**Background**

People who have lost a hand below the elbow need an affordable everyday replacement that looks like a hand and can grip. The product is a cable-controlled, voluntary-opening prosthetic hand with a cosmetic glove. A shoulder harness pulls the cable to open it, and it closes by itself when the cable is released. It has no battery or electrics. The maker is a small orthopaedic workshop.

**Goals**

- Pinch with at least 15 N on anything up to 50 mm thick, and hold 1 kg. A fitter can adjust the pinch with hand tools.
- Open at least 70 mm between thumb and fingertips with the glove on.
- Reach full opening within 50 mm of cable travel and 80 N of pull, measured without the glove.
- Let the wearer set the wrist to any angle, at least 90° each way, with the other hand. It then holds 1.8 N m, and turning it doesn't pull on the cable.
- Look like a complete five-fingered hand. The first glove is a left one, but the same mechanism must take either hand's glove.

**Constraints**

- 600 a year, as a middle-priced product. Simple moulds are affordable; casting dies and press tools are not.
- Without the glove: at most 300 g, and at most 160 mm from the wrist's lower edge to the tip when closed.
- It fits a laminated forearm socket with a 45 mm wrist seat and a wall of up to 4 mm. Four radial M3 screws at 90° hold it, 3.6 mm above its lower edge.
- The harness couples to a 3/16 inch (4.8 mm) ball on 1.5 mm wire rope.
- It survives a full 250 N pull on the cable at the end of its travel.
- It is worn all day, with sweat and dust about.

## Design

**What the wearer's pull has to pay for**

The harness gives 50 mm of travel and 80 N, and all of the grip has to be stored in a spring on the way open. Three cases size the hand:

- The pinch on a 50 mm object.
- A 250 N haul against the open stop.
- 1 kg held in the tips with the forearm level. The tips lie 49 mm off the wrist axis, so this twists the wrist with 9.8 N × 0.049 m = 0.5 N m. The 1.8 N m target governs.

**Thumb and fingers both move**

A fixed thumb would be simpler. The fingertips swing on an 87 mm radius, so the fingers alone would need about 48° for a 70 mm opening, and the glove would take all that stretch at one set of knuckles. I move both sides: the thumb about 29° and the fingers about 36°, for 86 mm between the bare tips. A crossed coupling link joins them at nearly one to one when closed.

Two rigid fingers, 17 mm apart between centres, meet one thumb. The thumb's root lies in the near finger's plane. A 10° bend brings its pad midway between the fingers, as either hand's glove needs.

**Two plates instead of a housing**

A cast shell needs a die that 600 a year won't pay for, and milling one from solid wastes metal and hours. Two 6061 plates, 3.04 and 3.42 mm thick, are laser-cut and then machined at their seats. They stand 24 mm apart on the wrist plate's lugs, with the finger shaft as the upper spacer. From the far side, the gap holds the drum, the links and the thumb.

The thumb hangs on a stud in the near plate alone. Its middle plane is only 2.9 mm from that plate, so the far plate needs no second lobe. The price is that sideways knocks on the thumb twist one thin plate, whose strength against them is still to be worked out.

**A spring inside the cable drum**

An extension spring beside the drum is cheap. To give the same rise in torque on a 9 mm radius, it would stretch 45 mm before counting its coils, in a frame with 60 mm between deck and finger pivot. A flat spiral fits inside the 40 mm drum instead.

The strip is 0.9 × 9.525 mm and 512 mm long between its hooked ends, wound 150° when shut and 285° when open.

- Torque shut: 200,000 × 0.579 / 512 × 2.62 rad = 0.59 N m. Open: 1.12 N m.
- Mean bending stress open: 1,120 / 1.29 mm³ = 870 MPa, which calls for hardened spring steel.
- The rope runs at 18.25 mm radius. The drum's 135° takes 43 mm of it, at 32 N rising to about 62 N before friction.

**A crank that evens out the pinch**

With a constant ratio, 86 mm over 135° is 36 mm per radian, and the pinch would be only 16 N shut. An 8 mm crank, standing 25° from dead centre when shut, gives more leverage where the spring is weakest. The tips then part at about 20 mm per radian when shut and 46 at a 50 mm gap. Reckoned along the line between the tips, the pinch is just under 30 N shut and about 20 N at 50 mm, before friction.

The links are 1.9 mm alloy steel, laser-cut and reamed. The drive link is hollowed round the axle, which it passes when the hand is shut. Greased bronze bushes carry the digits on 6 mm pivots, and three of the four link eyes on 4 mm steel pins. The fourth eye turns on a brass spacer between the fingers.

**Stops and grip setting**

The tips meet as the closed stop. A 5 mm dowel in the far plate is the open stop: 250 × 18.25 / 20.2 = 226 N at most, since the spring takes a share. It acts 1.3 mm from the plate, which bends the dowel to about 24 MPa.

The axle stands still. Its end has flats in an anchor plate with three screws. Turned, or turned over, the plate sets the spring in 30° steps, each worth about 6 N of pinch when shut and 2.5 N at 50 mm.

**A wrist that stays put at any angle**

Detents would hold well but offer only fixed angles. I use friction. A floating acetal ring lies above the wrist ring, and an acetal brake ring lies under its inner lip. Three disc springs under one M5 screw clamp the stack with 280 N. At a friction coefficient of 0.2, 280 × 0.2 × (21.4 + 18.4 mm) = 2.2 N m. The same screw takes up wear.

The wrist ring, wrist plate and drum are turned from 6061 and finished on the mill, then anodised.

**Cable**

A flattened ferrule anchors the rope in the drum. A channel of 5 mm radius leads it into the groove. It runs over the top and down through a flared bronze guide into a 3 mm sheath. The sheath swivels in the guide, so turning the wrist doesn't change the rope's free length. Past the sheath's cap are 25 mm of bare rope and the ball. The groove has no guard, so a slack rope could climb out. It needs one, which isn't in the model yet.

**Soft parts**

Clear TPU sleeves, injection-moulded, pad the digits. The glove is silicone, moulded over a mandrel. Its wall is 1.5 mm, and twice that at the webs, where gloves tear first. Moulded foam fills the ring and little fingers and the palm beside the frame. Soft 3 mm aluminium wires let the fitter pose those two fingers. The acrylic nails are bought, as are screws, clips, dowels, disc springs and rope fittings.

**Assembly and service**

1. Press in the bushes, pins and dowels. Put the spring on its arbor, then both into the drum with the cable, and press in the cover.
2. Stack the wrist and tighten its screw until it holds 2.2 N m.
3. Fit the far plate with the drum, then the finger shaft. Slide on the far finger, the spacer, the thumb with its links, and the near finger.
4. Close with the near plate. Wind the axle with a 4 mm spanner and screw down the anchor.
5. Thread on the sheath and cap, and swage on the ball.
6. Fill the glove and glue on its nails. The fitter pulls it on last.

Grip is set at the anchor. The wrist screw is reached from below, with the hand out of its socket.

**Check against the brief**

- Pinch of 15 N up to 50 mm: about 20 N calculated at 50 mm. Friction and glove are still to be tested.
- Adjustable pinch: met, in 30° steps.
- 1 kg: needs a friction coefficient of 9.8 / (2 × 20) = 0.25 at the glove. To be tested, also wet.
- 70 mm opening: 86 mm bare, an estimated 80 mm at most gloved. To be tested.
- Cable travel of 50 mm: met, 43 mm.
- Pull of 80 N: 62 N before friction. Over the sheath's 160° of bends, 62 × e^(0.09 × 2.8) = 80 N, so a liner with a coefficient below 0.09 must be found, or the bends eased. To be tested.
- 250 N pull: the stop pin is lightly stressed. The drum's aluminium rim, which meets it on an edge, has yet to be calculated. The whole cable path is to be proof-tested.
- Wrist holding 1.8 N m: 2.2 N m calculated, to be set on each hand.
- Wrist range of 90° each way without pulling on the cable: no stop limits it, and the sheath keeps the rope's free length. How the sheath bends as it follows is to be tested.
- Length of 160 mm: met, 142 mm.
- Mass of 300 g: about 250 g estimated, to be weighed.
- Socket and harness sizes: met, with a 45 mm ring, four M3 screws at 90° and 3.6 mm up, and a 4.8 mm ball on 1.5 mm rope. An M3×8 screw still fills the ring's 3 mm thread through a 4 mm wall.
- Five-fingered look: met, the glove has five digits. Either hand's glove: not shown, as only a left one is drawn. A right one must be laid out, and the fit is to be tried, because the silicone must stretch over a thumb longer than its own.
- Sweat and dust: to be tested. The glove is the only seal, and the blackened steel depends on grease, so a finish that resists sweat must be chosen.
- 600 a year without dies or press tools: met, as metal is cut, turned and bent, and only soft parts are moulded.
- Middle price: not costed.

The other weak spots are the spring's fatigue life at 870 MPa (its hinged outer end can nearly double that at the peak, which must be worked out before release) and the narrow contact at the tips, where only the inner part of each fingertip's flat meets the thumb pad.

design.py (build123d, millimetres) builds the pieces and their assembly, and ends with product, the parts list, where each made piece names the folder of its shop programs. Its other words: bodies: what moves as one, the first standing still; joins: how the copies of a body hold; joints: a tree, each at 0 in the pose drawn; after: joints that move first; holds_by: the pair that keeps a setting, or hand, or load; flexible: thin and springy; stops: copies that meet at the end of a range; loops: pins that close a linkage; couples: gears, screws, belts and cables; springs: their two ends; cables: drawn only; order: each copy with the way it comes from, and how far; show: about six seconds of the product at work; slack: loose by nature, but captive; along: threaded on before the wire is fixed; beside: lies by the product; yearly: how many are made in a year; spec: the ratings, loads, sizes and flows of such a product; tools: tool points with their payload. Part 1 of 2:

FILE: design.py
"""Cable-controlled, voluntary-opening prosthetic hand, with its silicone glove standing beside it."""

import functools
import math
from bisect import bisect
from collections import Counter, defaultdict
from itertools import accumulate

from build123d import *


# Stock and fits
PLATE = 3.04  # aluminium sheet: near plate and digits
FAR_PLATE, CLAMP_T = 3.42, 2.28  # aluminium sheet
STRIP, ANCHOR_T = 1.9, 2.66  # steel sheet: links, and spring anchor
EDGE = 0.3  # edge break and lead-in
RUN = 0.06  # a running fit's clearance, off the shaft
PRESS = 0.03  # a press fit's interference
SIDE_PLAY, END_PLAY = 0.1, 0.15  # to each side of a link or the drum, and of a digit
DOWEL_PRESS = 0.02  # an ISO 2338 dowel's seat is reamed so much under size
M3, M3_CORE, M3_CLEAR = 3, 2.5, 3.4
M5, M5_CORE, M5_CLEAR = 5, 4.2, 5.3
WASHER = 0.5

# Wrist
WRIST_D = 45
RING_H = 11.5
RING_BORE = 39
LIP_T, LIP_BORE = 1.2, 35
LIP_GAP = 0.4  # under spigot and collar, so that the hand rides on the friction ring's flange alone, also when that is worn
SOCKET_SCREW_Z = 3.6
SOCKET_SCREW_ANGLES = [18 + 90 * k for k in range(4)]
SOCKET_SCREW_L = 8  # fills the ring's thread through a socket wall of up to 4 mm
FRICTION_T = 1
COLLAR_D, COLLAR_L, COLLAR_PLAY = 40.6, 1.3, 0.1  # the friction ring floats, and its collar is the wrist's bearing
DISC_T = 2.5
SPIGOT_D, HUB_D = 38, 14
BRAKE_D, BRAKE_T = 38.7, 0.8
CLAMP_D, CLAMP_GAP = 38, 0.6  # the clamp plate floats this far under the hub, which leaves room for wear
DOG_PCD, DOG_ANGLES = 31, (207, 333)
DOG_D, DOG_L, DOG_CLEAR = 3, 8, 3.1  # two dowels make the clamp plate turn with the hand
WRIST_SPRING = (10, 5.2, 0.5, 0.75)  # disc spring DIN 2093 A 10: outside, bore, thickness, free height
WRIST_SPRINGS, WRIST_SQUEEZE = 3, 0.16  # stacked alternately and each squeezed so far, they press 280 N, and the wrist holds 2.2 N m
WRIST_SCREW_L = 10
CABLE_HOLE_D, CABLE_HOLE = 4, (15, 1.5)
GUIDE_D, GUIDE_L, GUIDE_SUNK, GUIDE_BORE, GUIDE_FLARE = 5, 3.7, 0.8, 2, 0.8
SHEATH_D, SHEATH_SEAT_D, SHEATH_SEAT_L = 3, 3.1, 2.4  # the cable's lined coil sheath butts in the guide, and swivels there
CLAMP_CABLE_D, CLAMP_CABLE_X = 6.4, 14
EXIT_W, EXIT_H = 5, 3.4  # notch at the back of the ring, for a sheath that runs outside the forearm
DECK = RING_H + FRICTION_T + DISC_T  # the wrist plate's top
SPIGOT_L = FRICTION_T + COLLAR_L
LIP_TOP = RING_H - COLLAR_L - LIP_GAP
LIP_Z = LIP_TOP - LIP_T
CLAMP_Z = LIP_Z - BRAKE_T - CLAMP_T  # the clamp plate's underside
HUB_END = CLAMP_Z + CLAMP_T + CLAMP_GAP
LUG_H, LUG_SCREW_Z = 7, 3.5
NEAR_LUG, FAR_LUG = (17.5, 4.5, 0.8), (36, 3.6, 0.8)  # length, thickness, corner
FAR_SCREW_X = 15.2

# Frame: the plates' inner faces, and the axes as (x, z)
NEAR_Y, FAR_Y = -17.5, 6.5
FAR_FACE = FAR_Y + FAR_PLATE
AXLE = (0, 39.5)
THUMB_PIVOT, FINGER_PIVOT = (-25.5, 30), (16.5, 35)  # from the axle
FOOT = DECK - AXLE[1]
LOBE_R = 5.5
SEAT_D, TIP_SEAT_D, SEAT_L = 5, 4.5, 2.8  # spigots of stud and shaft in the plates
PIVOT_COLLAR_D, PIVOT_COLLAR_L = 10, 1.2  # stud and shaft stand on a collar
# Outlines run anticlockwise round circles (x, z, radius), like a belt; a negative radius is a hollow
NEAR_OUTLINE = [(6.7, FOOT + 1, 1), (59.3, -3, -51.5), (*FINGER_PIVOT, LOBE_R), (-8.3, 64.6, -33), (*THUMB_PIVOT, LOBE_R), (-54.8, -15, -47), (-6.7, FOOT + 1, 1)]
FAR_OUTLINE = [(19, FOOT + 1, 1), (40, 22, -20), (*FINGER_PIVOT, LOBE_R), (-12, 49, -26), (-14, 16, 6), (-19, FOOT + 1, 1)]

# Drum
DRUM_D, DRUM_W, DRUM_GAP = 40, 13, 0.3
BOSS_D, BOSS_H = 27.5, 2
GROOVE_D, GROOVE_W, FLANGE_T = 35, 2, 2.7
COVER_D, COVER_T = 32, 2.2
POCKET_D, POCKET_DEPTH = 31, 12
CRANK_R, CRANK_ANGLE = 8, -120  # gains leverage as the spring unwinds, which keeps the pinch at 20 to 28 N before friction; it doesn't lock
CRANK_PAD_D, CRANK_PAD_H = 8.2, 1.5  # lengthens the crank pin's seat
DRUM_TURN = 135
DRUM_Y = FAR_Y - DRUM_GAP  # the drum's open end
STOP_R, STOP_ANGLE, STOP_D, STOP_L, STOP_PROUD = 20.2, -138, 5, 6, 2.3
STOP_SLOT_W, OVERTRAVEL = 5.4, 10  # the gap in the flange lets the spring press the tips together

# Cable
CABLE_D = 1.5
CABLE_R = (GROOVE_D + CABLE_D) / 2
PULL = math.radians(DRUM_TURN) * CABLE_R
FERRULE_R, FERRULE_ANGLE, FERRULE_SEAT, FERRULE_SEAT_L = 17.5, 218, (4.8, 2.4), 3.5
CABLE_WAY_W, CABLE_WAY_R = 1.7, 5  # a curved channel in the rim carries the cable from its ferrule into the groove
SHEATH_BEND, SHEATH_HEADING, SHEATH_END = 3 * SHEATH_D, 160, 70
CAP_D, CAP_L, CAP_SEAT_L = 4.8, 10, 8  # the fitter's retainer holds this end of the sheath
BALL_D, FREE_CABLE = 4.8, 25  # 3/16 inch prosthetic ball terminal, and the bare cable before it, for swage and receiver

# Axle and closing spring
AXLE_D, AXLE_END_D, ARBOR_D = 6, 4, 12.5
AXLE_FLATS, AXLE_FLATS_L, AXLE_NOSE = 4, 5, 0.8  # they stand out of the anchor for a 4 mm spanner, no further than its screws
DRUM_BUSH_D = 7.5
ARBOR_L = POCKET_DEPTH - COVER_T - 2 * SIDE_PLAY
ARBOR_Y = DRUM_Y - COVER_T - SIDE_PLAY
SPRING_T, SPRING_W, SPRING_HALF_TURNS = 0.9, 9.525, 15
SPRING_PLAY = 0.05  # to arbor and barrel, and to each flank of a slot
SPRING_HOOK_R = 1.5
SPRING_HOOK, SPRING_TAB = (90, 100), (2.3, 0.3)  # inner and outer end: the bend's angle, and the straight tab after it
SPRING_PRELOAD = 150  # degrees that it is wound at the closed hand
RECESS_R = 1.25  # in the barrel's wall, for the outer hook
ANCHOR_D, ANCHOR_PCD, ANCHOR_ANGLES = 26, 17, (105, 225, 345)

# Digits, each about its own pivot
PIVOT_D = 6
PIVOT_BUSH = (PIVOT_D, 8, PLATE, 10, 1.2)
DIGIT_Y = NEAR_Y + END_PLAY + PIVOT_BUSH[4] + PLATE  # far face of thumb and index finger
MIDDLE_Y = FAR_Y - PIVOT_COLLAR_L - END_PLAY - PIVOT_BUSH[4]  # far face of the middle finger
FINGER_GAP = MIDDLE_Y - PLATE - DIGIT_Y
COUPLING_PIN, DRIVE_PIN = (4.5, -16.5), (23, -20)  # in the thumb's tail
CROSS_SCREW, CROSS_BORE = (-9.5, 11), 3.1  # in the fingers
THUMB_OUTLINE = [(*DRIVE_PIN, 5), (30, 10.5, -25), (0, 0, 5.7), (6.5, 28, -22), (27, 51, -51), (-25.3, 58.2, 1),
                 (-30.5, 58.2, 1), (38.5, 50.5, 70), (80.3, 56.7, 110), (14, -7.3, 18.2)]
FINGER_OUTLINE = [(0, 0, 6.3), (-4, 7, 8), (-16, 40.5, 5), (-44.5, 55.5, 5), (-62.8, 57.5, 1.3), (-62.2, 55.7, 1.3),
                  (-48.5, 47.5, -5), (-24.5, 32, -5), (-7, 14, 7.5), (-5.5, -1, 2.5)]
# Above its pivot the thumb is bent toward the far plate, so that it closes midway between the fingers, and either hand's glove fits
THUMB_BEND_AT, THUMB_BEND, THUMB_BEND_R, BEND_K = 13, 10, 4, 0.43
PIN_HEAD = (7.8, 1)
PIN_D, PIN_SEAT_D = 4, 5
CLIP_GROOVE, CLIP_T, PIN_END = (3.2, 0.7), 0.6, 1  # DIN 6799
CRANK_SHANK, CRANK_COLLAR_D = 4.4, 7.5
STUD_GROOVE, STUD_CLIP_T, STUD_END = (5, 0.75), 0.7, 1.6  # DIN 6799
STUD_SLOT = (1.2, 0.8)
SPACER_D, SPACER_BORE = 11, 6.2
LINK_SPACER_D, LINK_EYE_D, LINK_END_R = 8, 6, 4.2
LINK_Y = DIGIT_Y + SIDE_PLAY + STRIP  # far face of both links
CRANK_COLLAR = DRUM_Y - DRUM_W - BOSS_H - CRANK_PAD_H - LINK_Y - SIDE_PLAY

# Sleeves. Finger: the gripping edge (x, z), the back edge (x, z) and the width
PAD_X = -49  # where the tips meet
TIP_X = PAD_X - FINGER_PIVOT[0]
FINGER_SLEEVE_ROWS = [((-12, 3), (6.3, 8.5), 9), ((-17, 14), (1.3, 19.5), 10), ((-18.3, 24.5), (-3, 28.5), 10), ((-21.3, 34.2), (-10.8, 44.5), 10),
                      ((-47.5, 50.8), (-43.8, 62.2), 10), ((-63.6, 53), (-64.5, 60.8), 10), ((TIP_X, 54.6), (TIP_X, 59.8), 9)]
FINGER_SLEEVE_TRIM = [(-14, 4.2), (-9, 4.2), (-5, 6), (-3.5, 7.6), (0, 8.3), (2.5, 8), (4.6, 9.5), (6, 13), (12, 2), (-14, -4)]
RIB_H, RIB_W = 0.8, 4.4
RIB_LINE = [(-2.5, 7), (-16.5, 39), (-44, 56)]  # a raised rib along each flank
NUT_WINDOW_D, LINK_WINDOW_D = 8.6, 10.4  # room for a socket spanner, and for the link's eye
# Thumb: z, back, pad, width, and the width of the pad's flat, which at the tip takes both fingers
THUMB_PAD = PAD_X - THUMB_PIVOT[0]
THUMB_SLEEVE_ROWS = [(8, -27, -8.5, 8, 4), (17, -29, -10.8, 8.5, 4.5), (27, -31, -16, 8.5, 4.5), (37, -33, -21, 8.5, 4.5), (47, -34.7, -23, 8.5, 4.5),
                     (52, -35, -23.2, 9.5, 7), (59, -34, THUMB_PAD, 14, 17), (66.5, -33, THUMB_PAD, 14, 17), (71.5, -32, -28.5, 9, 7), (72.5, -31.4, -29.8, 6, 4)]
THUMB_SLEEVE_TRIM = [(-24, 0), (-24, 17.5), (-23, 19.6), (-20, 20.1), (-17.8, 19), (-16, 16), (-5, 22.5), (-5, 0)]
SLEEVE_GRIP = 0.1  # the pocket is this much smaller than the digit, all round
BARB_AT, BARB_D, BARB_H = (-24.3, 31), 4, 0.8  # in the thumb's sleeve; it drops into a dimple in the thumb's far face

# Glove, about the middle of its cuff
GLOVE_AT, GLOVE_TURN = (-98.5, -25, 0), 17
GLOVE_WALL = 1.5
WEB_WALL = 2  # times as thick between the fingers, where a glove tears first
# Cuff, wrist and palm: z, thumb side, little-finger side, palm, back, fullness (2 is an ellipse)
PALM_ROWS = [(0, -31, 31.5, -28, 27, 2.1), (20, -31, 30.5, -25, 27, 2.2), (40, -30, 29, -20.5, 28, 2.2),
             (58, -30, 27.5, -16.5, 29.5, 2.2), (72, -31, 27.5, -14.5, 31.5, 2.3),
             (85, -35, 28.5, -13, 35, 2.3), (98, -41.5, 30.5, -10, 39, 2.4), (113, -46, 34, -3, 42, 2.5), (129, -43, 36, 6, 45, 2.6), (144, -39, 36, 15, 46, 2.8)]
PALM_PADS = [(-20, 102, 16, 4), (22, 116, 16, 4), (2, 126, 14, -1), (26, 140, 12, 3)]  # x, z, radius, height: ball of the thumb, heel, hollow, pad
# Digits from root to tip: x, y, z of the middle, width, depth
DIGIT_ROWS = {
    "index": [(-27, 32, 161, 19, 21), (-28.5, 27, 171.5, 18, 19), (-30, 20, 181, 18, 18.5), (-31, 11.5, 188.5, 17, 17),
              (-32, 2.5, 195.5, 17, 16), (-33, -6, 203.5, 17, 15.5), (-33.5, -11, 211.5, 14, 12)],
    "middle": [(-7.5, 34, 163, 17.5, 21), (-8, 29, 173, 18.5, 19.5), (-9.5, 22, 183, 19, 19), (-11.5, 14, 191, 18, 17.5),
               (-13, 5.5, 198, 17.5, 16.5), (-14.5, -3, 205.5, 17.5, 16), (-15.5, -8, 213.5, 14, 12)],
    "ring": [(10.5, 31, 159, 16, 20), (11, 26, 168, 16.5, 18), (10.5, 20, 177, 17, 17.5), (9, 13.5, 184, 16.5, 16.5),
             (8, 7, 190.5, 16, 15.5), (6.5, 0, 198, 17, 15), (5, -4.5, 205, 13, 11.5)],
    "little": [(28, 26, 154, 16.5, 19), (28.5, 22, 162, 16, 16.5), (28, 17.5, 169, 15, 15.5), (27.5, 13, 175, 15.5, 14.5),
               (27, 9, 180.5, 15, 14), (25.5, 4.5, 187, 15.5, 13.5), (24, 1.5, 193.5, 11.5, 10.5)],
    "thumb": [(-33, -14, 133, 28, 29), (-35.5, -26, 146, 22, 22.5), (-37, -36, 155.5, 20, 19.5), (-37, -43, 163, 20, 20),
              (-36.5, -47.5, 170, 20, 19.5), (-36, -50.5, 176.5, 18, 17), (-36, -52, 182, 14.5, 13)],
}
TIP_RISE, TIP_BACK = 5.5, 2.5
THUMB_TWIST = 125  # turns its nail outward
THUMB_ROOT = (6, 9, 0, 5)  # the thumb grows out between these two palm rows, and these two of their knots
KNOTS = 20  # round a palm row
# Creases of palm and wrist as (x, z), and of each digit by the row that they lie at and their distance from it
PALM_CREASES = [[(-22, 140), (-14, 135), (-8, 127), (-5, 115), (-7, 102)], [(-24, 148), (-13, 143), (0, 133), (12, 126), (21, 123)],
                [(3, 136), (12, 135), (24, 133), (32, 132)],
                [(7, 144), (20, 143), (32, 141)], [(-1, 129), (-1, 115), (1, 100)],
                [(-25, 84), (-13, 87), (-3, 91), (1, 97)], [(-19, 82), (-1, 84), (13, 84), (24, 85)],
                [(-4, 80), (11, 80), (24, 80)], [(-26, 94), (-13, 95), (-5, 99)], [(-41, 122), (-34, 129), (-28, 135)]]
FINGER_CREASES, THUMB_CREASES = [(1, -4), (2, -1), (2, 1.5), (4, 0)], [(3, -3), (3, 0), (3, 3)]
CREASE_W, CREASE_DEPTH = 1.1, 0.3
NAILS = {"large": (13, 16, 10), "medium": (10, 13.5, 8), "small": (8, 12, 7)}  # width, length, radius across
NAIL_OF = {"thumb": "large", "index": "medium", "middle": "medium", "ring": "medium", "little": "small"}
NAIL_T = 0.6
# Inside the glove, foam fills the palm beside the frame, and carries the two passive fingers on soft wires
FILLER_SQUEEZE, FILLER_ROOT_D = 0.5, 10
PALM_FILLER_ROWS = [(z, 12 - (z - 92) / 6) for z in range(92, 153, 12)]  # z, and x of the flat that lies on the side plate
KNUCKLES = {"ring": (9.5, 33.5, 157), "little": (27.5, 26, 157)}  # where each wire bends
WIRE_D, WIRE_HOLE_D, WIRE_BEND, WIRE_BEND_R = 3, 2.8, 36, 9
WIRE_ROOT, WIRE_TIP, FILLER_ROOT = 30, 36, 4  # from the knuckle: down into the palm, out along the finger, and to the foot of its foam

ALU, STEEL, STAINLESS, BRONZE, ACETAL = "aluminium 6061-T6", "alloy steel 42CrMo4", "stainless steel 303", "phosphor bronze", "acetal (POM)"
BENT_ALU, SOFT_ALU = "aluminium 5052-H32", "aluminium 1050-H14"
GOLD, BLACK = "#c8951e anodised aluminium", "blackened steel"


def polar(radius, angle):
    return radius * math.cos(math.radians(angle)), radius * math.sin(math.radians(angle))


def plus(*points):
    return tuple(map(sum, zip(*points)))


def heading(a, b):
    return math.degrees(math.atan2(b[1] - a[1], b[0] - a[0]))


# The linkage's pins in the frame, as (x, z)
THUMB_AT, FINGER_AT = plus(AXLE, THUMB_PIVOT), plus(AXLE, FINGER_PIVOT)
CRANK_AT, DRIVE_AT = plus(AXLE, polar(CRANK_R, CRANK_ANGLE)), plus(THUMB_AT, DRIVE_PIN)
COUPLING_AT, CROSS_AT = plus(THUMB_AT, COUPLING_PIN), plus(FINGER_AT, CROSS_SCREW)
DRIVE_L, COUPLING_L = math.dist(CRANK_AT, DRIVE_AT), math.dist(COUPLING_AT, CROSS_AT)
DRIVE_OUTLINE = [(0, 0, LINK_END_R), (7.3, -2.9, -3.6), (DRIVE_L, 0, LINK_END_R), (8, -9, 15.5)]  # hollowed round the axle
COUPLING_OUTLINE = [(0, 0, LINK_END_R), (8.5, -10.2, -8), (24, 2.5, 8), (33.5, -9.1, -6), (COUPLING_L, 0, 4.6), (23, 45.7, -45)]


def belt(circles):
    """The face inside arcs of these circles and the tangents between them."""
    ways = [heading(a, b) - 90 + math.degrees(math.asin((a[2] - b[2]) / math.dist(a[:2], b[:2]))) for a, b in zip(circles, circles[1:] + circles[:1])]
    on = lambda circle, way: plus(circle[:2], polar(circle[2], way))
    edges = []
    for k, circle in enumerate(circles):
        sweep = (ways[k] - ways[k - 1]) % 360 - 360 * (circle[2] < 0)
        edges.append(Edge.make_line(on(circles[k - 1], ways[k - 1]), on(circle, ways[k - 1])))
        edges.append(Edge.make_three_point_arc(*(on(circle, ways[k - 1] + sweep * t) for t in (0, 0.5, 1))))
    return Face(Wire(edges))


def turned(*corners):
    """A piece revolved about z from its half section: (radius, z), or (radius, z, chamfer)."""
    with BuildPart() as piece:
        with BuildSketch(Plane.XZ) as section:
            with BuildLine():
                Polyline([c[:2] for c in corners], close=True)
            make_face()
            for r, z, size in (c for c in corners if len(c) == 3):
                chamfer(section.vertices().sort_by_distance((r, z, 0))[0], size)
        revolve(axis=Axis.Z)
    return piece.part


def plate(outline, thickness, holes, edge=0):
    """A flat piece with through holes (place, diameter), and all its edges broken if edge is given."""
    with BuildPart() as piece:
        with BuildSketch():
            add(belt(outline))
            for at, d in holes:
                with Locations(at):
                    Circle(d / 2, mode=Mode.SUBTRACT)
        extrude(amount=thickness)
        if edge:
            faces = piece.faces().sort_by(Axis.Z)
            chamfer(faces[0].edges() + faces[-1].edges(), edge)
    return piece.part


# ---------------------------------------------------------------- wrist

RING_SECTION = [(RING_BORE / 2, 0, EDGE), (WRIST_D / 2, 0, EDGE), (WRIST_D / 2, RING_H, EDGE), (COLLAR_D / 2, RING_H, EDGE),
                (COLLAR_D / 2, LIP_TOP), (LIP_BORE / 2, LIP_TOP), (LIP_BORE / 2, LIP_Z, EDGE), (RING_BORE / 2, LIP_Z)]


def make_wrist_ring():
    """Goes into the forearm socket. Its four radial screws are parked right home until they go through the socket's wall."""
    with BuildPart() as ring:
        add(turned(*RING_SECTION))
        for angle in SOCKET_SCREW_ANGLES:
            with BuildSketch(Plane((0, 0, SOCKET_SCREW_Z), z_dir=(*polar(1, angle), 0))):
                Circle(M3 / 2)
            extrude(amount=WRIST_D, mode=Mode.SUBTRACT)
        Box(EXIT_W, WRIST_D, EXIT_H, align=(Align.CENTER, Align.MIN, Align.MIN), mode=Mode.SUBTRACT)
    return ring.part


COLLAR_R = (COLLAR_D - COLLAR_PLAY) / 2
FRICTION_SECTION = [(SPIGOT_D / 2, -COLLAR_L), (COLLAR_R, -COLLAR_L, EDGE), (COLLAR_R, 0), (WRIST_D / 2, 0), (WRIST_D / 2, FRICTION_T), (SPIGOT_D / 2, FRICTION_T)]


def make_friction_ring():
    return turned(*FRICTION_SECTION)


def make_brake_ring():
    """The wrist's lower friction face, between the ring's lip and the clamp plate"""
    with BuildPart() as ring:
        with BuildSketch():
            Circle(BRAKE_D / 2)
            Circle(LIP_BORE / 2, mode=Mode.SUBTRACT)
        extrude(amount=BRAKE_T)
    return ring.part


NEAR_LUG_AT = (0, NEAR_Y + NEAR_LUG[1] / 2)
FAR_LUG_AT = (0, FAR_FACE + FAR_LUG[1] / 2)
CABLE_HOLES = [CABLE_HOLE, (-CABLE_HOLE[0], CABLE_HOLE[1])]
DOGS = [polar(DOG_PCD / 2, a) for a in DOG_ANGLES]
SPIGOT_R = (SPIGOT_D - COLLAR_PLAY) / 2
DISC_SECTION = [(0, HUB_END - DECK), (HUB_D / 2, HUB_END - DECK, EDGE), (HUB_D / 2, -DISC_T - SPIGOT_L), (SPIGOT_R, -DISC_T - SPIGOT_L, EDGE),
                (SPIGOT_R, -DISC_T), (WRIST_D / 2, -DISC_T, EDGE), (WRIST_D / 2, 0), (0, 0)]


def make_wrist_plate():
    """Turns in the wrist ring, and carries the side plates on two lugs. Its top is z = 0."""
    with BuildPart() as disc:
        add(turned(*DISC_SECTION))
        with BuildSketch():
            for at, size in ((NEAR_LUG_AT, NEAR_LUG), (FAR_LUG_AT, FAR_LUG)):
                with Locations(at):
                    RectangleRounded(*size)
        extrude(amount=LUG_H)
        chamfer(disc.edges().group_by(Axis.Z)[-1], EDGE)
        with Locations(*CABLE_HOLES):
            Hole(CABLE_HOLE_D / 2)
        with Locations(*DOGS):
            Hole((DOG_D - DOWEL_PRESS) / 2)
        Hole(M5 / 2)
        with BuildSketch(Plane.XY.offset(-GUIDE_SUNK)):
            with Locations(CABLE_HOLE):
                Circle(GUIDE_D / 2)
        extrude(amount=-DECK, mode=Mode.SUBTRACT)
        with BuildSketch(Plane.XZ):
            with Locations((0, LUG_SCREW_Z)):
                Circle(M3 / 2)
        extrude(amount=WRIST_D / 2, mode=Mode.SUBTRACT)
        with BuildSketch(Plane.XZ):
            with Locations((FAR_SCREW_X, LUG_SCREW_Z), (-FAR_SCREW_X, LUG_SCREW_Z)):
                Circle(M3_CLEAR / 2)
        extrude(amount=-WRIST_D / 2, mode=Mode.SUBTRACT)
    return disc.part


CLAMP_WINDOWS = [((side * CLAMP_CABLE_X, CABLE_HOLE[1]), CLAMP_CABLE_D) for side in (1, -1)]
CLAMP_HOLES = [((0, 0), M5_CLEAR), *((at, DOG_CLEAR) for at in DOGS)]


def make_clamp_plate():
    """The wrist screw draws it against the brake ring through the disc springs: turning that screw sets the friction and takes up wear"""
    with BuildPart() as clamp:
        with BuildSketch():
            Circle(CLAMP_D / 2)
            for at, d in CLAMP_HOLES + CLAMP_WINDOWS:
                with Locations(at):
                    Circle(d / 2, mode=Mode.SUBTRACT)
        extrude(amount=CLAMP_T)
    return clamp.part


GUIDE_R, GUIDE_MOUTH = (GUIDE_D + PRESS) / 2, GUIDE_BORE + 2 * GUIDE_FLARE * math.tan(math.radians(30))
GUIDE_SECTION = [(SHEATH_SEAT_D / 2, 0, EDGE), (GUIDE_R, 0), (GUIDE_R, GUIDE_L, EDGE), (GUIDE_MOUTH / 2, GUIDE_L),
                 (GUIDE_BORE / 2, GUIDE_L - GUIDE_FLARE), (GUIDE_BORE / 2, SHEATH_SEAT_L), (SHEATH_SEAT_D / 2, SHEATH_SEAT_L)]


def make_cable_guide():
    """Takes the sheath's thrust, and leads the cable into it through a flared mouth"""
    return turned(*GUIDE_SECTION)


# ---------------------------------------------------------------- frame

NEAR_HOLES = [((0, 0), AXLE_END_D), (THUMB_PIVOT, SEAT_D), (FINGER_PIVOT, TIP_SEAT_D), ((0, FOOT + LUG_SCREW_Z), M3_CLEAR)]
ANCHOR_SCREWS = [polar(ANCHOR_PCD / 2, a) for a in ANCHOR_ANGLES]
FAR_SEATS = [((0, 0), AXLE_D), (FINGER_PIVOT, SEAT_D), (polar(STOP_R, STOP_ANGLE), STOP_D - DOWEL_PRESS)]
FAR_THREADS = [(FAR_SCREW_X, FOOT + LUG_SCREW_Z), (-FAR_SCREW_X, FOOT + LUG_SCREW_Z), *ANCHOR_SCREWS]


def make_near_plate():
    return plate(NEAR_OUTLINE, PLATE, NEAR_HOLES, EDGE)


def make_far_plate():
    return plate(FAR_OUTLINE, FAR_PLATE, FAR_SEATS + [(at, M3) for at in FAR_THREADS], EDGE)


SEAT_R, TIP_SEAT_R, PIVOT_R = (SEAT_D - RUN / 2) / 2, (TIP_SEAT_D - RUN / 2) / 2, (PIVOT_D - RUN) / 2
SHAFT_L = FAR_Y - NEAR_Y
SHAFT_THREAD, SHAFT_DRILLED = 8.5, 10.5
STUD_L = DIGIT_Y + PIVOT_BUSH[4] + END_PLAY - NEAR_Y  # up to the clip
STUD_TOP = STUD_L + STUD_GROOVE[1] + STUD_END
PIVOT_FOOT = [(SEAT_R, -SEAT_L, EDGE), (SEAT_R, 0), (PIVOT_COLLAR_D / 2, 0, 0.2), (PIVOT_COLLAR_D / 2, PIVOT_COLLAR_L, 0.2), (PIVOT_R, PIVOT_COLLAR_L)]
SHAFT_SECTION = [(0, -SEAT_L), *PIVOT_FOOT, (PIVOT_R, SHAFT_L), (TIP_SEAT_R, SHAFT_L), (TIP_SEAT_R, SHAFT_L + SEAT_L, 0.2), (0, SHAFT_L + SEAT_L)]
STUD_SECTION = [(M3 / 2, -SEAT_L), *PIVOT_FOOT, (PIVOT_R, STUD_L), (STUD_GROOVE[0] / 2, STUD_L), (STUD_GROOVE[0] / 2, STUD_TOP - STUD_END),
                (PIVOT_R, STUD_TOP - STUD_END), (PIVOT_R, STUD_TOP, EDGE), (M3 / 2, STUD_TOP)]


def make_finger_shaft():
    """The fingers' pivot, which also spaces the side plates"""
    with BuildPart() as shaft:
        add(turned(*SHAFT_SECTION))
        with Locations(Pos(0, 0, SHAFT_L + SEAT_L), Pos(0, 0, -SEAT_L) * Rot(180, 0, 0)):
            CounterSinkHole(M3 / 2, M3_CLEAR / 2, SHAFT_THREAD, counter_sink_angle=90)
            Hole(M3_CORE / 2, SHAFT_DRILLED)
    return shaft.part


def make_thumb_stud():
    """The thumb's pivot, screwed to the near plate alone; the slot holds it while it is tightened"""
    with BuildPart() as stud:
        add(turned(*STUD_SECTION))
        with Locations((0, 0, STUD_TOP)):
            Box(2 * PIVOT_D, STUD_SLOT[0], 2 * STUD_SLOT[1], mode=Mode.SUBTRACT)
    return stud.part


# ---------------------------------------------------------------- drum and closing spring

# The spring's hooks lie on the y axis. Its coils are half circles about two centres; the first lies on the arbor and the last on the barrel
SPRING_START, SPRING_END = (ARBOR_D + SPRING_T) / 2 + SPRING_PLAY, (POCKET_D - SPRING_T) / 2 - SPRING_PLAY
SPRING_RADII = [SPRING_START + (SPRING_END - SPRING_START) * k / (SPRING_HALF_TURNS - 1) for k in range(SPRING_HALF_TURNS)]
TAB_SLOT_W = SPRING_T + 2 * SPRING_PLAY
# The outer hook rocks on an undercut nose, and ends short of the stop pin's track; the drum's rim is closed behind its recess
NOSE_AT, NOSE_R = (0, -SPRING_END - SPRING_HOOK_R), SPRING_HOOK_R - TAB_SLOT_W / 2
HOOK_TIP, RECESS_AT = (plus(NOSE_AT, polar(r, 90 + SPRING_HOOK[1]), polar(SPRING_TAB[1], 180 + SPRING_HOOK[1])) for r in (SPRING_HOOK_R, NOSE_R + RECESS_R))
HOOK_RECESS = [*((x, SPRING_HOOK_R - POCKET_D / 2, RECESS_R) for x in (0, -2 * RECESS_R)), (*RECESS_AT, RECESS_R), (*NOSE_AT, -NOSE_R)]
SPRING_TIPS = [(-SPRING_HOOK_R, SPRING_START - SPRING_HOOK_R - SPRING_TAB[0]), HOOK_TIP]
# The stop pin meets the end of the gap in the far flange when the drum has made its full turn; no cable lies there
STOP_SLOT = (STOP_ANGLE - OVERTRAVEL, STOP_ANGLE + DRUM_TURN - math.degrees((STOP_SLOT_W - STOP_D) / 2 / STOP_R))
DRUM_TOP, GROOVE_Z, FERRULE_Z = DRUM_W + BOSS_H, FLANGE_T + GROOVE_W / 2, DRUM_W - FERRULE_SEAT_L
CABLE_WAY_FLOOR, CABLE_WAY_BEND = FERRULE_R - CABLE_WAY_W / 2, (-CABLE_WAY_R, GROOVE_Z + CABLE_WAY_R)
CABLE_WAY = [(0, FERRULE_Z, CABLE_WAY_W / 2), (*CABLE_WAY_BEND, CABLE_WAY_W / 2 - CABLE_WAY_R),
             (-1.5 * CABLE_WAY_R, GROOVE_Z, CABLE_WAY_W / 2), (*CABLE_WAY_BEND, CABLE_WAY_W / 2 + CABLE_WAY_R)]
DRUM_SECTION = [(COVER_D / 2, 0, EDGE), (DRUM_D / 2, 0, EDGE), (DRUM_D / 2, FLANGE_T), (GROOVE_D / 2, FLANGE_T), (GROOVE_D / 2, FLANGE_T + GROOVE_W),
                (DRUM_D / 2, FLANGE_T + GROOVE_W), (DRUM_D / 2, DRUM_W, EDGE), (BOSS_D / 2, DRUM_W), (BOSS_D / 2, DRUM_TOP, EDGE), (DRUM_BUSH_D / 2, DRUM_TOP),
                (DRUM_BUSH_D / 2, POCKET_DEPTH, EDGE), (POCKET_D / 2, POCKET_DEPTH), (POCKET_D / 2, COVER_T), (COVER_D / 2, COVER_T)]


def make_drum():
    """Cable pulley, spring barrel and crank in one. z = 0 is its open end."""
    with BuildPart() as drum:
        add(turned(*DRUM_SECTION))
        with Locations((*polar(CRANK_R, CRANK_ANGLE), DRUM_TOP)):
            Cylinder(CRANK_PAD_D / 2, 2 * CRANK_PAD_H)
            Hole(PIN_SEAT_D / 2)
        with BuildSketch(Plane.XY.offset(FERRULE_Z)):
            with Locations(polar(FERRULE_R, FERRULE_ANGLE)):
                SlotOverall(*FERRULE_SEAT, rotation=FERRULE_ANGLE + 90)
        extrude(amount=FERRULE_SEAT_L, mode=Mode.SUBTRACT)
        with BuildSketch(Plane((*polar(CABLE_WAY_FLOOR, FERRULE_ANGLE), 0), x_dir=(*polar(1, FERRULE_ANGLE + 90), 0), z_dir=(*polar(1, FERRULE_ANGLE), 0))):
            add(belt(CABLE_WAY))
        extrude(amount=DRUM_D / 2, mode=Mode.SUBTRACT)
        with BuildSketch():
            add(belt(HOOK_RECESS))
        extrude(amount=POCKET_DEPTH, mode=Mode.SUBTRACT)
        with BuildSketch():
            SlotArc(Edge.make_three_point_arc(*(polar(STOP_R, a) for a in (STOP_SLOT[0], sum(STOP_SLOT) / 2, STOP_SLOT[1]))), STOP_SLOT_W)
        extrude(amount=GROOVE_Z, mode=Mode.SUBTRACT)
    return drum.part


COVER_R = COVER_D / 2 + PRESS
COVER_SECTION = [(DRUM_BUSH_D / 2, 0), (COVER_R, 0), (COVER_R, COVER_T, EDGE), (DRUM_BUSH_D / 2, COVER_T, EDGE)]


def make_drum_cover():
    """Pressed into the barrel like a clock's, over the greased spring; the far plate stands behind it. z = 0 is its outer face"""
    return turned(*COVER_SECTION)


def sleeve_section(bore, outside, length):
    r = (outside + PRESS) / 2
    return [(bore / 2, 0), (r, 0), (r, length, 0.2), (bore / 2, length, 0.2)]


def bush_section(bore, outside, length, flange_d, flange_t):
    """z = 0 is the flange's underside."""
    r = (outside + PRESS) / 2
    return [(bore / 2, -flange_t, 0.2), (flange_d / 2, -flange_t), (flange_d / 2, 0), (r, 0), (r, length, EDGE), (bore / 2, length, 0.2)]


def make_drum_bush():
    return turned(*sleeve_section(AXLE_D, DRUM_BUSH_D, COVER_T))


def make_pivot_bush():
    return turned(*bush_section(*PIVOT_BUSH))


# Along the axle, from the arbor's far shoulder toward the near plate
AXLE_SHOULDER = ARBOR_Y - NEAR_Y - END_PLAY
AXLE_FLATS_FROM = ARBOR_Y - FAR_FACE
AXLE_TAIL, AXLE_TIP = AXLE_FLATS_FROM - AXLE_FLATS_L, AXLE_SHOULDER + PLATE
AXLE_R, AXLE_END_R = (AXLE_D - RUN) / 2, (AXLE_END_D - RUN) / 2
AXLE_SECTION = [(0, AXLE_TAIL), (AXLE_R, AXLE_TAIL, AXLE_NOSE), (AXLE_R, 0), (ARBOR_D / 2, 0, EDGE),
                (ARBOR_D / 2, ARBOR_L, EDGE), (AXLE_R, ARBOR_L), (AXLE_R, AXLE_SHOULDER),
                (AXLE_END_R, AXLE_SHOULDER), (AXLE_END_R, AXLE_TIP, EDGE), (0, AXLE_TIP)]
ARBOR_SLOT_X, ARBOR_SLOT_FLOOR = plus(SPRING_TIPS[0], (0, -SPRING_PLAY))
ARBOR_VEE = 5  # height of the point of a vee over the slot, which clears the inner hook's bend


def make_axle():
    """Stands still. Its arbor holds the spring's inner end and keeps the drum in place."""
    with BuildPart() as axle:
        add(turned(*AXLE_SECTION))
        with Locations((ARBOR_SLOT_X, ARBOR_SLOT_FLOOR, 0)):
            Box(TAB_SLOT_W, ARBOR_D, ARBOR_L, align=(Align.CENTER, Align.MIN, Align.MIN), mode=Mode.SUBTRACT)
        with Locations(Pos(ARBOR_SLOT_X, ARBOR_VEE) * Rot(0, 0, 45)):
            Box(ARBOR_D, ARBOR_D, ARBOR_L, align=Align.MIN, mode=Mode.SUBTRACT)
        with Locations(*((side * (AXLE_FLATS + AXLE_D) / 2, 0, AXLE_TAIL) for side in (1, -1))):
            Box(AXLE_D, 2 * AXLE_D, AXLE_FLATS_L, align=(Align.CENTER, Align.CENTER, Align.MIN), mode=Mode.SUBTRACT)
    return axle.part


def make_closing_spring():
    """A flat spiral that the cable winds tighter. Its inner tab sits in the arbor, and its outer end hooks into the barrel; it is preset and greased"""
    with BuildPart() as spring:
        with BuildLine() as path:
            run = Line(SPRING_TIPS[0], plus(SPRING_TIPS[0], (0, SPRING_TAB[0])))
            for radius, angle in [(SPRING_HOOK_R, -SPRING_HOOK[0]), *((r, -180) for r in SPRING_RADII), (SPRING_HOOK_R, SPRING_HOOK[1])]:
                run = JernArc(run @ 1, run % 1, radius, angle)
            Line(run @ 1, SPRING_TIPS[1])
        with BuildSketch(Plane.XZ.offset(-SPRING_TIPS[0][1])):
            with Locations((SPRING_TIPS[0][0], 0)):
                Rectangle(SPRING_T, SPRING_W)
        sweep(path=path.wire())
    return spring.part


ANCHOR_SLOT = (AXLE_FLATS + 0.2, AXLE_D + 0.3, 0.6)


def make_spring_anchor():
    """Holds the axle by its flats. Turned and turned over, it fits in steps of 30 degrees, each about 4 N of pinch"""
    with BuildPart() as anchor:
        with BuildSketch():
            Circle(ANCHOR_D / 2)
            RectangleRounded(*ANCHOR_SLOT, mode=Mode.SUBTRACT)
            with Locations(*ANCHOR_SCREWS):
                Circle(M3_CLEAR / 2, mode=Mode.SUBTRACT)
        extrude(amount=ANCHOR_T)
    return anchor.part


# ---------------------------------------------------------------- linkage and digits

JOURNAL_L = STRIP + 2 * SIDE_PLAY
PIN_PRESS_R, PIN_RUN_R = (PIN_SEAT_D + PRESS) / 2, (PIN_D - RUN) / 2


def journal(z):
    """The half section of a link's journal and its clip groove, from z on."""
    groove, end = z + JOURNAL_L, z + JOURNAL_L + CLIP_GROOVE[1]
    return [(PIN_RUN_R, z), (PIN_RUN_R, groove), (CLIP_GROOVE[0] / 2, groove), (CLIP_GROOVE[0] / 2, end),
            (PIN_RUN_R, end), (PIN_RUN_R, end + PIN_END, 0.2), (0, end + PIN_END)]


THUMB_PIN_SECTION = [(0, -PIN_HEAD[1]), (PIN_HEAD[0] / 2, -PIN_HEAD[1], 0.2), (PIN_HEAD[0] / 2, 0), (PIN_PRESS_R, 0),
                     (PIN_PRESS_R, PLATE, 0.2), *journal(PLATE)]
CRANK_PIN_SECTION = [(0, -CRANK_SHANK), (PIN_PRESS_R, -CRANK_SHANK, EDGE), (PIN_PRESS_R, 0), (CRANK_COLLAR_D / 2, 0),
                     (CRANK_COLLAR_D / 2, CRANK_COLLAR), *journal(CRANK_COLLAR)]


def make_thumb_pin():
    return turned(*THUMB_PIN_SECTION)


def make_crank_pin():
    """Pressed into the drum's boss"""
    return turned(*CRANK_PIN_SECTION)


def make_link_bush():
    """Pressed into each eye that turns on a steel pin, and greased"""
    return turned(*sleeve_section(PIN_D, LINK_EYE_D, STRIP))


DRIVE_HOLES = [((0, 0), LINK_EYE_D), ((DRIVE_L, 0), LINK_EYE_D)]
COUPLING_HOLES = [((0, 0), LINK_EYE_D), ((COUPLING_L, 0), LINK_EYE_D)]
THUMB_HOLES = [((0, 0), PIVOT_BUSH[1]), (COUPLING_PIN, PIN_SEAT_D), (DRIVE_PIN, PIN_SEAT_D)]
FINGER_HOLES = [((0, 0), PIVOT_BUSH[1]), (CROSS_SCREW, CROSS_BORE)]


def make_drive_link():
    return plate(DRIVE_OUTLINE, STRIP, DRIVE_HOLES)


def make_coupling_link():
    return plate(COUPLING_OUTLINE, STRIP, COUPLING_HOLES)


BEND_ALLOWANCE = math.radians(THUMB_BEND) * (THUMB_BEND_R + BEND_K * PLATE)


def bent(share=1):
    """Takes the flat thumb to where it lies after that share of its bend."""
    return Pos(0, THUMB_BEND_AT, -THUMB_BEND_R) * Rot(-THUMB_BEND * share, 0, 0) * Pos(0, -THUMB_BEND_AT - BEND_ALLOWANCE * share, THUMB_BEND_R)


def make_thumb():
    across = {share: Plane.ZX.offset(THUMB_BEND_AT + BEND_ALLOWANCE * share) for share in (0, 0.5, 1)}
    blank = plate(THUMB_OUTLINE, PLATE, [])
    with BuildPart() as thumb:
        add(plate(THUMB_OUTLINE, PLATE, THUMB_HOLES, EDGE))
        split(bisect_by=across[0], keep=Keep.BOTTOM)
        loft([bent(share) * blank.intersect(Face.make_rect(200, 200, plane)).faces()[0] for share, plane in across.items()])
        add(bent() * blank.split(across[1], Keep.TOP))
        with Locations(bent() * Pos(BARB_AT)):
            Cylinder(BARB_D / 2, 2 * BARB_H, mode=Mode.SUBTRACT)
    return thumb.part


def make_finger():
    return plate(FINGER_OUTLINE, PLATE, FINGER_HOLES, EDGE)


SPACER_SECTION = [(SPACER_BORE / 2, 0, EDGE), (SPACER_D / 2, 0, EDGE), (SPACER_D / 2, FINGER_GAP, EDGE), (SPACER_BORE / 2, FINGER_GAP, EDGE)]
EYE_R, EYE_FROM = (LINK_EYE_D - RUN) / 2, FINGER_GAP - JOURNAL_L
LINK_SPACER_SECTION = [(CROSS_BORE / 2, 0), (LINK_SPACER_D / 2, 0, EDGE), (LINK_SPACER_D / 2, EYE_FROM),
                       (EYE_R, EYE_FROM), (EYE_R, FINGER_GAP, 0.2), (CROSS_BORE / 2, FINGER_GAP)]


def make_finger_spacer():
    """Lies between the fingers on their shaft"""
    return turned(*SPACER_SECTION)


def make_link_spacer():
    """The cross screw clamps both fingers to it; the coupling link turns on its spigot"""
    return turned(*LINK_SPACER_SECTION)


# ---------------------------------------------------------------- sleeves; z = 0 is the digit's middle plane

def facets(front, back, width, band, flat=None):
    """A sleeve's eight-sided section between its two edges: a band on each flank, bevelled toward the front's flat and the back."""
    a, b = Vector(*front), Vector(*back)
    half = [(0, flat or width / 2), (0.5 - band / 2, width), (0.5 + band / 2, width), (1, width / 2)]
    return Wire.make_polygon([a + (b - a) * t + Vector(0, 0, h / 2) for t, h in half + [(t, -h) for t, h in half[::-1]]])


def digit_pocket(outline):
    return Solid.extrude(Pos(0, 0, SLEEVE_GRIP - PLATE / 2) * belt([(x, y, r - SLEEVE_GRIP) for x, y, r in outline]), (0, 0, PLATE - 2 * SLEEVE_GRIP))


def finger_sleeve_body():
    with BuildPart() as body:
        add(Solid.make_loft([facets(*row, 0.3) for row in FINGER_SLEEVE_ROWS], ruled=True))
        root, knee, end = RIB_LINE
        rib = [(*root, RIB_W / 2), (*knee, RIB_W / 2), (*end, RIB_W / 2), (*plus(knee, polar(RIB_W, 222)), -RIB_W / 2)]
        for side in (1, -1):
            loft([Pos(0, 0, side * z) * belt([(x, y, r + grow) for x, y, r in rib]) for z, grow in ((PLATE, 0.6), (FINGER_SLEEVE_ROWS[2][2] / 2 + RIB_H, -0.4))])
        with BuildSketch():
            Polygon(*FINGER_SLEEVE_TRIM[::-1], align=None)
        extrude(amount=10, both=True, mode=Mode.SUBTRACT)
        with BuildSketch():
            with Locations(CROSS_SCREW):
                Circle(NUT_WINDOW_D / 2)
        extrude(amount=10, mode=Mode.SUBTRACT)
        with BuildSketch():  # the inner flank is open for the coupling link's swing
            add(belt([(*CROSS_SCREW, LINK_WINDOW_D / 2), (*plus(CROSS_SCREW, polar(15, 215)), 5), (*plus(CROSS_SCREW, polar(15, 270)), 6)]))
        extrude(amount=-10, mode=Mode.SUBTRACT)
    return body.part


def make_finger_sleeve():
    with BuildPart() as sleeve:
        add(finger_sleeve_body())
        add(digit_pocket(FINGER_OUTLINE), mode=Mode.SUBTRACT)
    return sleeve.part


def thumb_sleeve_body():
    with BuildPart() as body:
        add(Solid.make_loft([facets((pad, z), (back, z), width, 0.45, flat) for z, back, pad, width, flat in THUMB_SLEEVE_ROWS], ruled=True))
        with BuildSketch():  # leaves the spur that fills the glove behind the thumb
            Polygon(*THUMB_SLEEVE_TRIM[::-1], align=None)
        extrude(amount=10, both=True, mode=Mode.SUBTRACT)
    return body.part


def thumb_pocket():
    with BuildPart() as pocket:
        add(digit_pocket(THUMB_OUTLINE))
        with Locations((*BARB_AT, -PLATE / 2)):
            Cylinder(BARB_D / 2 - SLEEVE_GRIP, 2 * BARB_H, mode=Mode.SUBTRACT)
    return pocket.part


def make_thumb_sleeve():
    with BuildPart() as sleeve:
        add(thumb_sleeve_body())
        add(thumb_pocket(), mode=Mode.SUBTRACT)
    return sleeve.part

# ---------------------------------------------------------------- glove: one skin of smooth patches, which branches into the five digits

def palm_ring(z, x0, x1, y0, y1, fullness):
    """Knots at even steps round one row, from the thumb side across the palm."""
    full = lambda v: math.copysign(abs(v) ** (2 / fullness), v)
    fine = [((x0 + x1 + (x1 - x0) * full(c)) / 2, (y0 + y1 + (y1 - y0) * full(s)) / 2) for c, s in (polar(1, a) for a in range(180, 541))]
    run = [0, *accumulate(math.dist(a, b) for a, b in zip(fine, fine[1:]))]
    ring = [fine[bisect(run, run[-1] * k / KNOTS) - 1] for k in range(KNOTS)]
    pad = lambda x: sum(height * math.exp(-(math.dist((x, z), at) / radius) ** 2) for *at, radius, height in PALM_PADS)
    return [Vector(x, y - pad(x) * (0 < k < KNOTS / 2), z) for k, (x, y) in enumerate(ring)]


def digit_planes(name):
    """A plane across the digit at each row; y points to the digit's back."""
    spine = [Vector(row[:3]) for row in DIGIT_ROWS[name]]
    across = Vector(polar(1, THUMB_TWIST if name == "thumb" else 0))
    ways = [(spine[min(k + 1, len(spine) - 1)] - spine[max(k - 1, 0)]).normalized() for k in range(len(spine))]
    return [Plane(at, x_dir=across - way * across.dot(way), z_dir=way) for at, way in zip(spine, ways)]


def digit_rings(name, count):
    turns = [polar(0.5, 180 + 360 * k / count) for k in range(count)]
    return [[plane.from_local_coords((c * row[3], s * row[4], 0)) for c, s in turns] for plane, row in zip(digit_planes(name), DIGIT_ROWS[name])]


@functools.cache
def glove_net():
    """The knots of all rows, the four-sided meshes between them, and the knots at the webs."""
    knots, meshes = [], []

    def number(ring):
        knots.extend(ring)
        return list(range(len(knots) - len(ring), len(knots)))

    def band(a, b, leave_open=()):
        meshes.extend((a[k - 1], a[k], b[k], b[k - 1]) for k in range(len(a)) if k not in leave_open)

    def digit(name, root, rings):
        for ring in map(number, rings):
            band(root, ring)
            root = ring
        tip, = number([digit_planes(name)[-1].from_local_coords((0, TIP_BACK, TIP_RISE))])
        meshes.extend((root[k - 2], root[k - 1], root[k], tip) for k in range(1, len(root), 2))

    low, high, first, last = THUMB_ROOT
    palm = [number(palm_ring(*row)) for row in PALM_ROWS]
    for k in range(len(palm) - 1):
        band(palm[k], palm[k + 1], range(first + 1, last + 1) if low <= k < high else ())

    # Neighbouring fingers share the three knots of the web between them
    fingers = {name: digit_rings(name, 8) for name in DIGIT_ROWS if name != "thumb"}
    roots = [rings[0] for rings in fingers.values()]
    shared = [[(a[i] + b[j]) / 2 for i, j in ((3, 1), (4, 0), (5, 7))] for a, b in zip(roots, roots[1:])]
    webs = [number(side) for side in ([roots[0][k] for k in (1, 0, 7)], *shared, roots[-1][3:6])]
    crowns = [number([root[2], root[6]]) for root in roots]
    front, back = ([v for web, crown in zip(webs, crowns) for v in (web[2 * side], crown[side])] + [webs[-1][2 * side]] for side in (0, 1))
    band(palm[-1], [webs[0][1], *front, webs[-1][1], *back[::-1]])
    for (name, rings), left, crown, right in zip(fingers.items(), webs, crowns, webs[1:]):
        digit(name, [left[1], left[0], crown[0], *right, crown[1], left[2]], [[a + (b - a) * 0.4 for a, b in zip(*rings[:2])], *rings[1:]])

    # The ball of the thumb leads from the opening in the palm to the thumb's first row, and is eased into the palm
    root = palm[low][first:last] + [row[last] for row in palm[low:high]] + palm[high][last:first:-1] + [row[first] for row in palm[high:low:-1]]
    rings = digit_rings("thumb", len(root))
    root = min((root[k:] + root[:k] for k in range(len(root))), key=lambda r: sum((knots[v] - p).length ** 2 for v, p in zip(r, rings[0])))
    ball = range(len(knots), len(knots) + len(root))
    digit("thumb", root, [[(knots[v] + p) / 2 for v, p in zip(root, rings[0])], *rings])
    for v in 2 * [v for v in (*ball, *root) if knots[v].X > DIGIT_ROWS["thumb"][0][0] + 10]:
        beside = [knots[mesh[mesh.index(v) - 1]] for mesh in meshes if v in mesh]
        knots[v] = (knots[v] + sum(beside, Vector()) / len(beside)) / 2
    between = {v for web in webs[1:-1] for v in web}
    return knots, meshes, between | {v for mesh in meshes if between & set(mesh) for v in mesh if v > crowns[-1][-1]}


def patches_over(net):
    """A bicubic patch for each mesh, running smoothly into its neighbours, and the spot on the skin for each knot."""
    meshes = glove_net()[1]
    meeting, inner, around = Counter(v for mesh in meshes for v in mesh), {}, defaultdict(list)
    for mesh in meshes:
        for k in range(4):
            v, a, across, b = mesh[k:] + mesh[:k]
            n = 4 if v < KNOTS else meeting[v]
            inner[mesh, v] = (net[v] * n + (net[a] + net[b]) * 2 + net[across]) / (n + 5)
            for toward in (v, a, b):
                around[v, toward].append(inner[mesh, v])
    on = {key: sum(group, Vector()) / len(group) for key, group in around.items()}
    on.update({key: Vector(p.X, p.Y, 0) for key, p in on.items() if max(key) < KNOTS})  # the cuff's rim is flat
    patches = [[[on[a, a], on[a, d], on[d, a], on[d, d]], [on[a, b], inner[m, a], inner[m, d], on[d, c]],
                [on[b, a], inner[m, b], inner[m, c], on[c, d]], [on[b, b], on[b, c], on[c, b], on[c, c]]]
               for m in meshes for a, b, c, d in [m]]
    return patches, [on.get((v, v), p) for v, p in enumerate(net)]


def net_through(spots, rounds):
    net = spots
    for _ in range(rounds):
        net = [p + goal - spot for p, goal, spot in zip(net, spots, patches_over(net)[1])]
    return net


@functools.cache
def glove_skin(wall=0):
    """The outer skin, or the skin that lies wall inside it, and its rim at the cuff."""
    knots, meshes, webs = glove_net()
    net = net_through(knots, 2)
    patches, spots = patches_over(net)
    if wall:
        out = [Vector() for _ in knots]
        for mesh, p in zip(meshes, patches):
            for v, (i, j, di, dj) in zip(mesh, ((0, 0, 1, 1), (3, 0, -1, 1), (3, 3, -1, -1), (0, 3, 1, -1))):
                out[v] += (p[i + di][j] - p[i][j]).cross(p[i][j + dj] - p[i][j]).normalized() * (di * dj)
        inward = net_through([n.normalized() * -wall * (WEB_WALL if v in webs else 1) if n.length else n for v, n in enumerate(out)], 3)
        patches = patches_over([p + step for p, step in zip(net, inward)])[0]
    return [Face.make_bezier_surface(p) for p in patches], Wire([Edge.make_bezier(*(row[0] for row in p)) for p in patches[:KNOTS]])


def glove_form(wall=0):
    faces, rim = glove_skin(wall)
    return Solid(Shell([*faces, Face(rim)]))


@functools.cache
def skin_middles():
    return [face.position_at(0.5, 0.5) for face in glove_skin()[0]]


def on_skin(inside, way):
    """Where a ray from inside the hand comes out through the skin, and the normal there."""
    passed = [face for face, middle in zip(glove_skin()[0], skin_middles()) if (middle - inside).cross(way).length < 15]
    return min((hit for face in passed for hit in face.find_intersection_points(Axis(inside, way)) if (hit[0] - inside).dot(way) > 0),
               key=lambda hit: (hit[0] - inside).length)


def hand_middle(x, z):
    """Between palm and back; the hand leans back from its wrist."""
    return Vector(x, (z - 55) / 3, z)


def crease(spots):
    """A fine vee along the skin that runs out at both ends."""
    sections = []
    for k, (at, normal) in enumerate(spots):
        side = (spots[min(k + 1, len(spots) - 1)][0] - spots[max(k - 1, 0)][0]).cross(normal).normalized()
        root = at - normal * (CREASE_DEPTH if 0 < k < len(spots) - 1 else -CREASE_DEPTH / 2)
        sections.append(Wire.make_polygon([root, *(root + normal * 2 * CREASE_DEPTH + side * s for s in (CREASE_W, -CREASE_W))]))
    return Solid.make_loft(sections)


def creases():
    lines = []
    for line in PALM_CREASES:
        path = Edge.make_spline([hand_middle(x, z) for x, z in line])
        steps = round(path.length / 3)
        lines.append([on_skin(path @ (k / steps), Vector(0, -1, 0)) for k in range(steps + 1)])
    for name in DIGIT_ROWS:
        rows, middle = (THUMB_CREASES, 90) if name == "thumb" else (FINGER_CREASES, 270)
        for row, shift in rows:
            plane = digit_planes(name)[row].offset(shift)
            lines.append([on_skin(plane.origin, plane.x_dir * c + plane.y_dir * s) for c, s in (polar(1, middle + a) for a in range(-56, 57, 16))])
    return [crease(line) for line in lines]


def nail(width, length, radius, thickness=NAIL_T):
    """z runs from the nail's root to its free edge; the crown of its underside lies on that axis."""
    with BuildPart() as shell:
        with BuildSketch():
            with Locations((0, -radius)):
                Circle(radius + thickness)
                Circle(radius, mode=Mode.SUBTRACT)
        extrude(amount=length + 1, both=True)
        with BuildSketch(Plane.XZ.offset(radius / 2)):
            with Locations((0, length / 2)):
                RectangleRounded(width, length, 0.4 * width)
        extrude(amount=-radius, mode=Mode.INTERSECT)
    return shell.part


def nail_place(name):
    """On the back of the last joint, sunk a little into the skin."""
    (root, _), (tip, _) = (on_skin(plane.origin, plane.y_dir) for plane in digit_planes(name)[-2:])
    way, across = (tip - root).normalized(), digit_planes(name)[-1].x_dir
    return Plane(tip - way * 0.6 * NAILS[NAIL_OF[name]][1], x_dir=across - way * across.dot(way), z_dir=way).location * Pos(0, -0.1, 0)


def make_thumb_nail():
    return nail(*NAILS["large"])


def make_finger_nail():
    return nail(*NAILS["medium"])


def make_little_nail():
    return nail(*NAILS["small"])


def glove_marks():
    """What is sunk into the skin: creases and nail beds."""
    return creases() + [nail_place(name) * nail(*NAILS[size], 2) for name, size in NAIL_OF.items()]


def make_glove():
    (outside, rim), (inside, mouth) = glove_skin(), glove_skin(GLOVE_WALL)
    with BuildPart() as glove:
        add(Solid(Shell([*outside, *inside, Face(rim, [mouth])])))
        add(glove_marks(), mode=Mode.SUBTRACT)
    return glove.part


def filler_plane(name):
    """At the finger's knuckle; z runs along its wire."""
    return Plane(KNUCKLES[name], x_dir=(1, 0, 0), z_dir=(0, *polar(1, 90 + WIRE_BEND)))


def under_skin(inside, way):
    at, normal = on_skin(inside, way)
    return at - normal * (GLOVE_WALL - FILLER_SQUEEZE)


def filler(name):
    """Foam, shaped to the inside of a passive finger, which is stretched over it"""
    frame, ways = filler_plane(name), range(0, 360, 45)
    rows = [(frame.to_local_coords(middle).Z, [tuple(frame.to_local_coords(under_skin(middle, frame.x_dir * c + frame.y_dir * s)))[:2]
                                               for c, s in (polar(1, a) for a in ways)])
            for middle in (Vector(row[:3]) for row in DIGIT_ROWS[name][2:])]
    with BuildPart() as foam:
        for z, outline in [(FILLER_ROOT, [polar(FILLER_ROOT_D / 2, a) for a in ways]), *rows]:
            with BuildSketch(Plane.XY.offset(z)):
                with BuildLine():
                    Spline(outline, periodic=True)
                make_face()
        loft()
        Cylinder(WIRE_HOLE_D / 2, WIRE_TIP, align=(Align.CENTER, Align.CENTER, Align.MIN), mode=Mode.SUBTRACT)
    return foam.part


def make_palm_filler():
    """Foam between the frame's side plate and the edge of the hand, where the glove holds it"""
    with BuildPart() as foam:
        for z, x in PALM_FILLER_ROWS:
            with BuildSketch(Plane.XY.offset(z)):
                with BuildLine():
                    skin = [tuple(under_skin(hand_middle(x, z), Vector(polar(1, a))))[:2] for a in range(-90, 91, 18)]
                    edge = Spline((x, skin[0][1]), *skin[1:-1], (x, skin[-1][1]))
                    Line(edge @ 1, edge @ 0)
                make_face()
        loft()
        with Locations(*KNUCKLES.values()):
            Hole(WIRE_HOLE_D / 2, WIRE_ROOT)
    return foam.part


def make_finger_wire():
    """The fitter bends it to pose a passive finger. Its origin is the knuckle"""
    with BuildPart() as wire:
        with BuildLine(Plane.YZ) as path:
            FilletPolyline((0, -WIRE_ROOT), (0, 0), polar(WIRE_TIP, 90 + WIRE_BEND), radius=WIRE_BEND_R)
        with BuildSketch(Plane.XY.offset(-WIRE_ROOT)):
            Circle(WIRE_D / 2)
        sweep(path=path.wire())
    return wire.part


def make_ring_filler():
    return filler("ring")


def make_little_filler():
    return filler("little")


# ---------------------------------------------------------------- bought parts

def shank(d, length):
    return [(0, -length), (d / 2, -length, d / 9)]


def cross_screw(length, head_d=5.6, rim=1, head_h=2.4):
    """An M3 screw with a domed head and a cross recess."""
    with BuildPart() as screw:
        add(turned(*shank(M3, length), (M3 / 2, 0), (0, 0)))
        with BuildSketch(Plane.XZ):
            with BuildLine():
                Polyline((0, head_h), (0, 0), (head_d / 2, 0), (head_d / 2, rim))
                TangentArc((0, head_h), (head_d / 2, rim), tangent=(1, 0))
            make_face()
        revolve(axis=Axis.Z)
        for plane in (Plane.XZ, Plane.YZ):
            with BuildSketch(plane):
                Polygon((-0.5, head_h - 1.7), (0.5, head_h - 1.7), (1.8, head_h), (-1.8, head_h), align=None)
            extrude(amount=0.35, both=True, mode=Mode.SUBTRACT)
    return screw.part


def keyed_screw(section, top, key, depth):
    with BuildPart() as screw:
        add(turned(*section))
        with BuildSketch(Plane.XY.offset(top)):
            RegularPolygon(key / 2, 6, major_radius=False)
        extrude(amount=-depth, mode=Mode.SUBTRACT)
    return screw.part


def make_foot_screw():
    return cross_screw(8, 6.9, 0.4, 1.9)


def make_frame_screw():
    return cross_screw(8)


def make_socket_screw():
    return cross_screw(SOCKET_SCREW_L)


def make_anchor_screw():
    return cross_screw(6)


def make_wrist_screw():
    return keyed_screw([*shank(M5, WRIST_SCREW_L), (M5 / 2, 0), (4.75, 0), (4.75, 0.4), (4.3, 1.1), (1.9, 2.75), (0, 2.75)], 2.75, 3, 1.6)


def make_wrist_spring():
    outside, bore, t, height = WRIST_SPRING
    return turned((bore / 2, height - t), (outside / 2, 0), (outside / 2, t), (bore / 2, height))
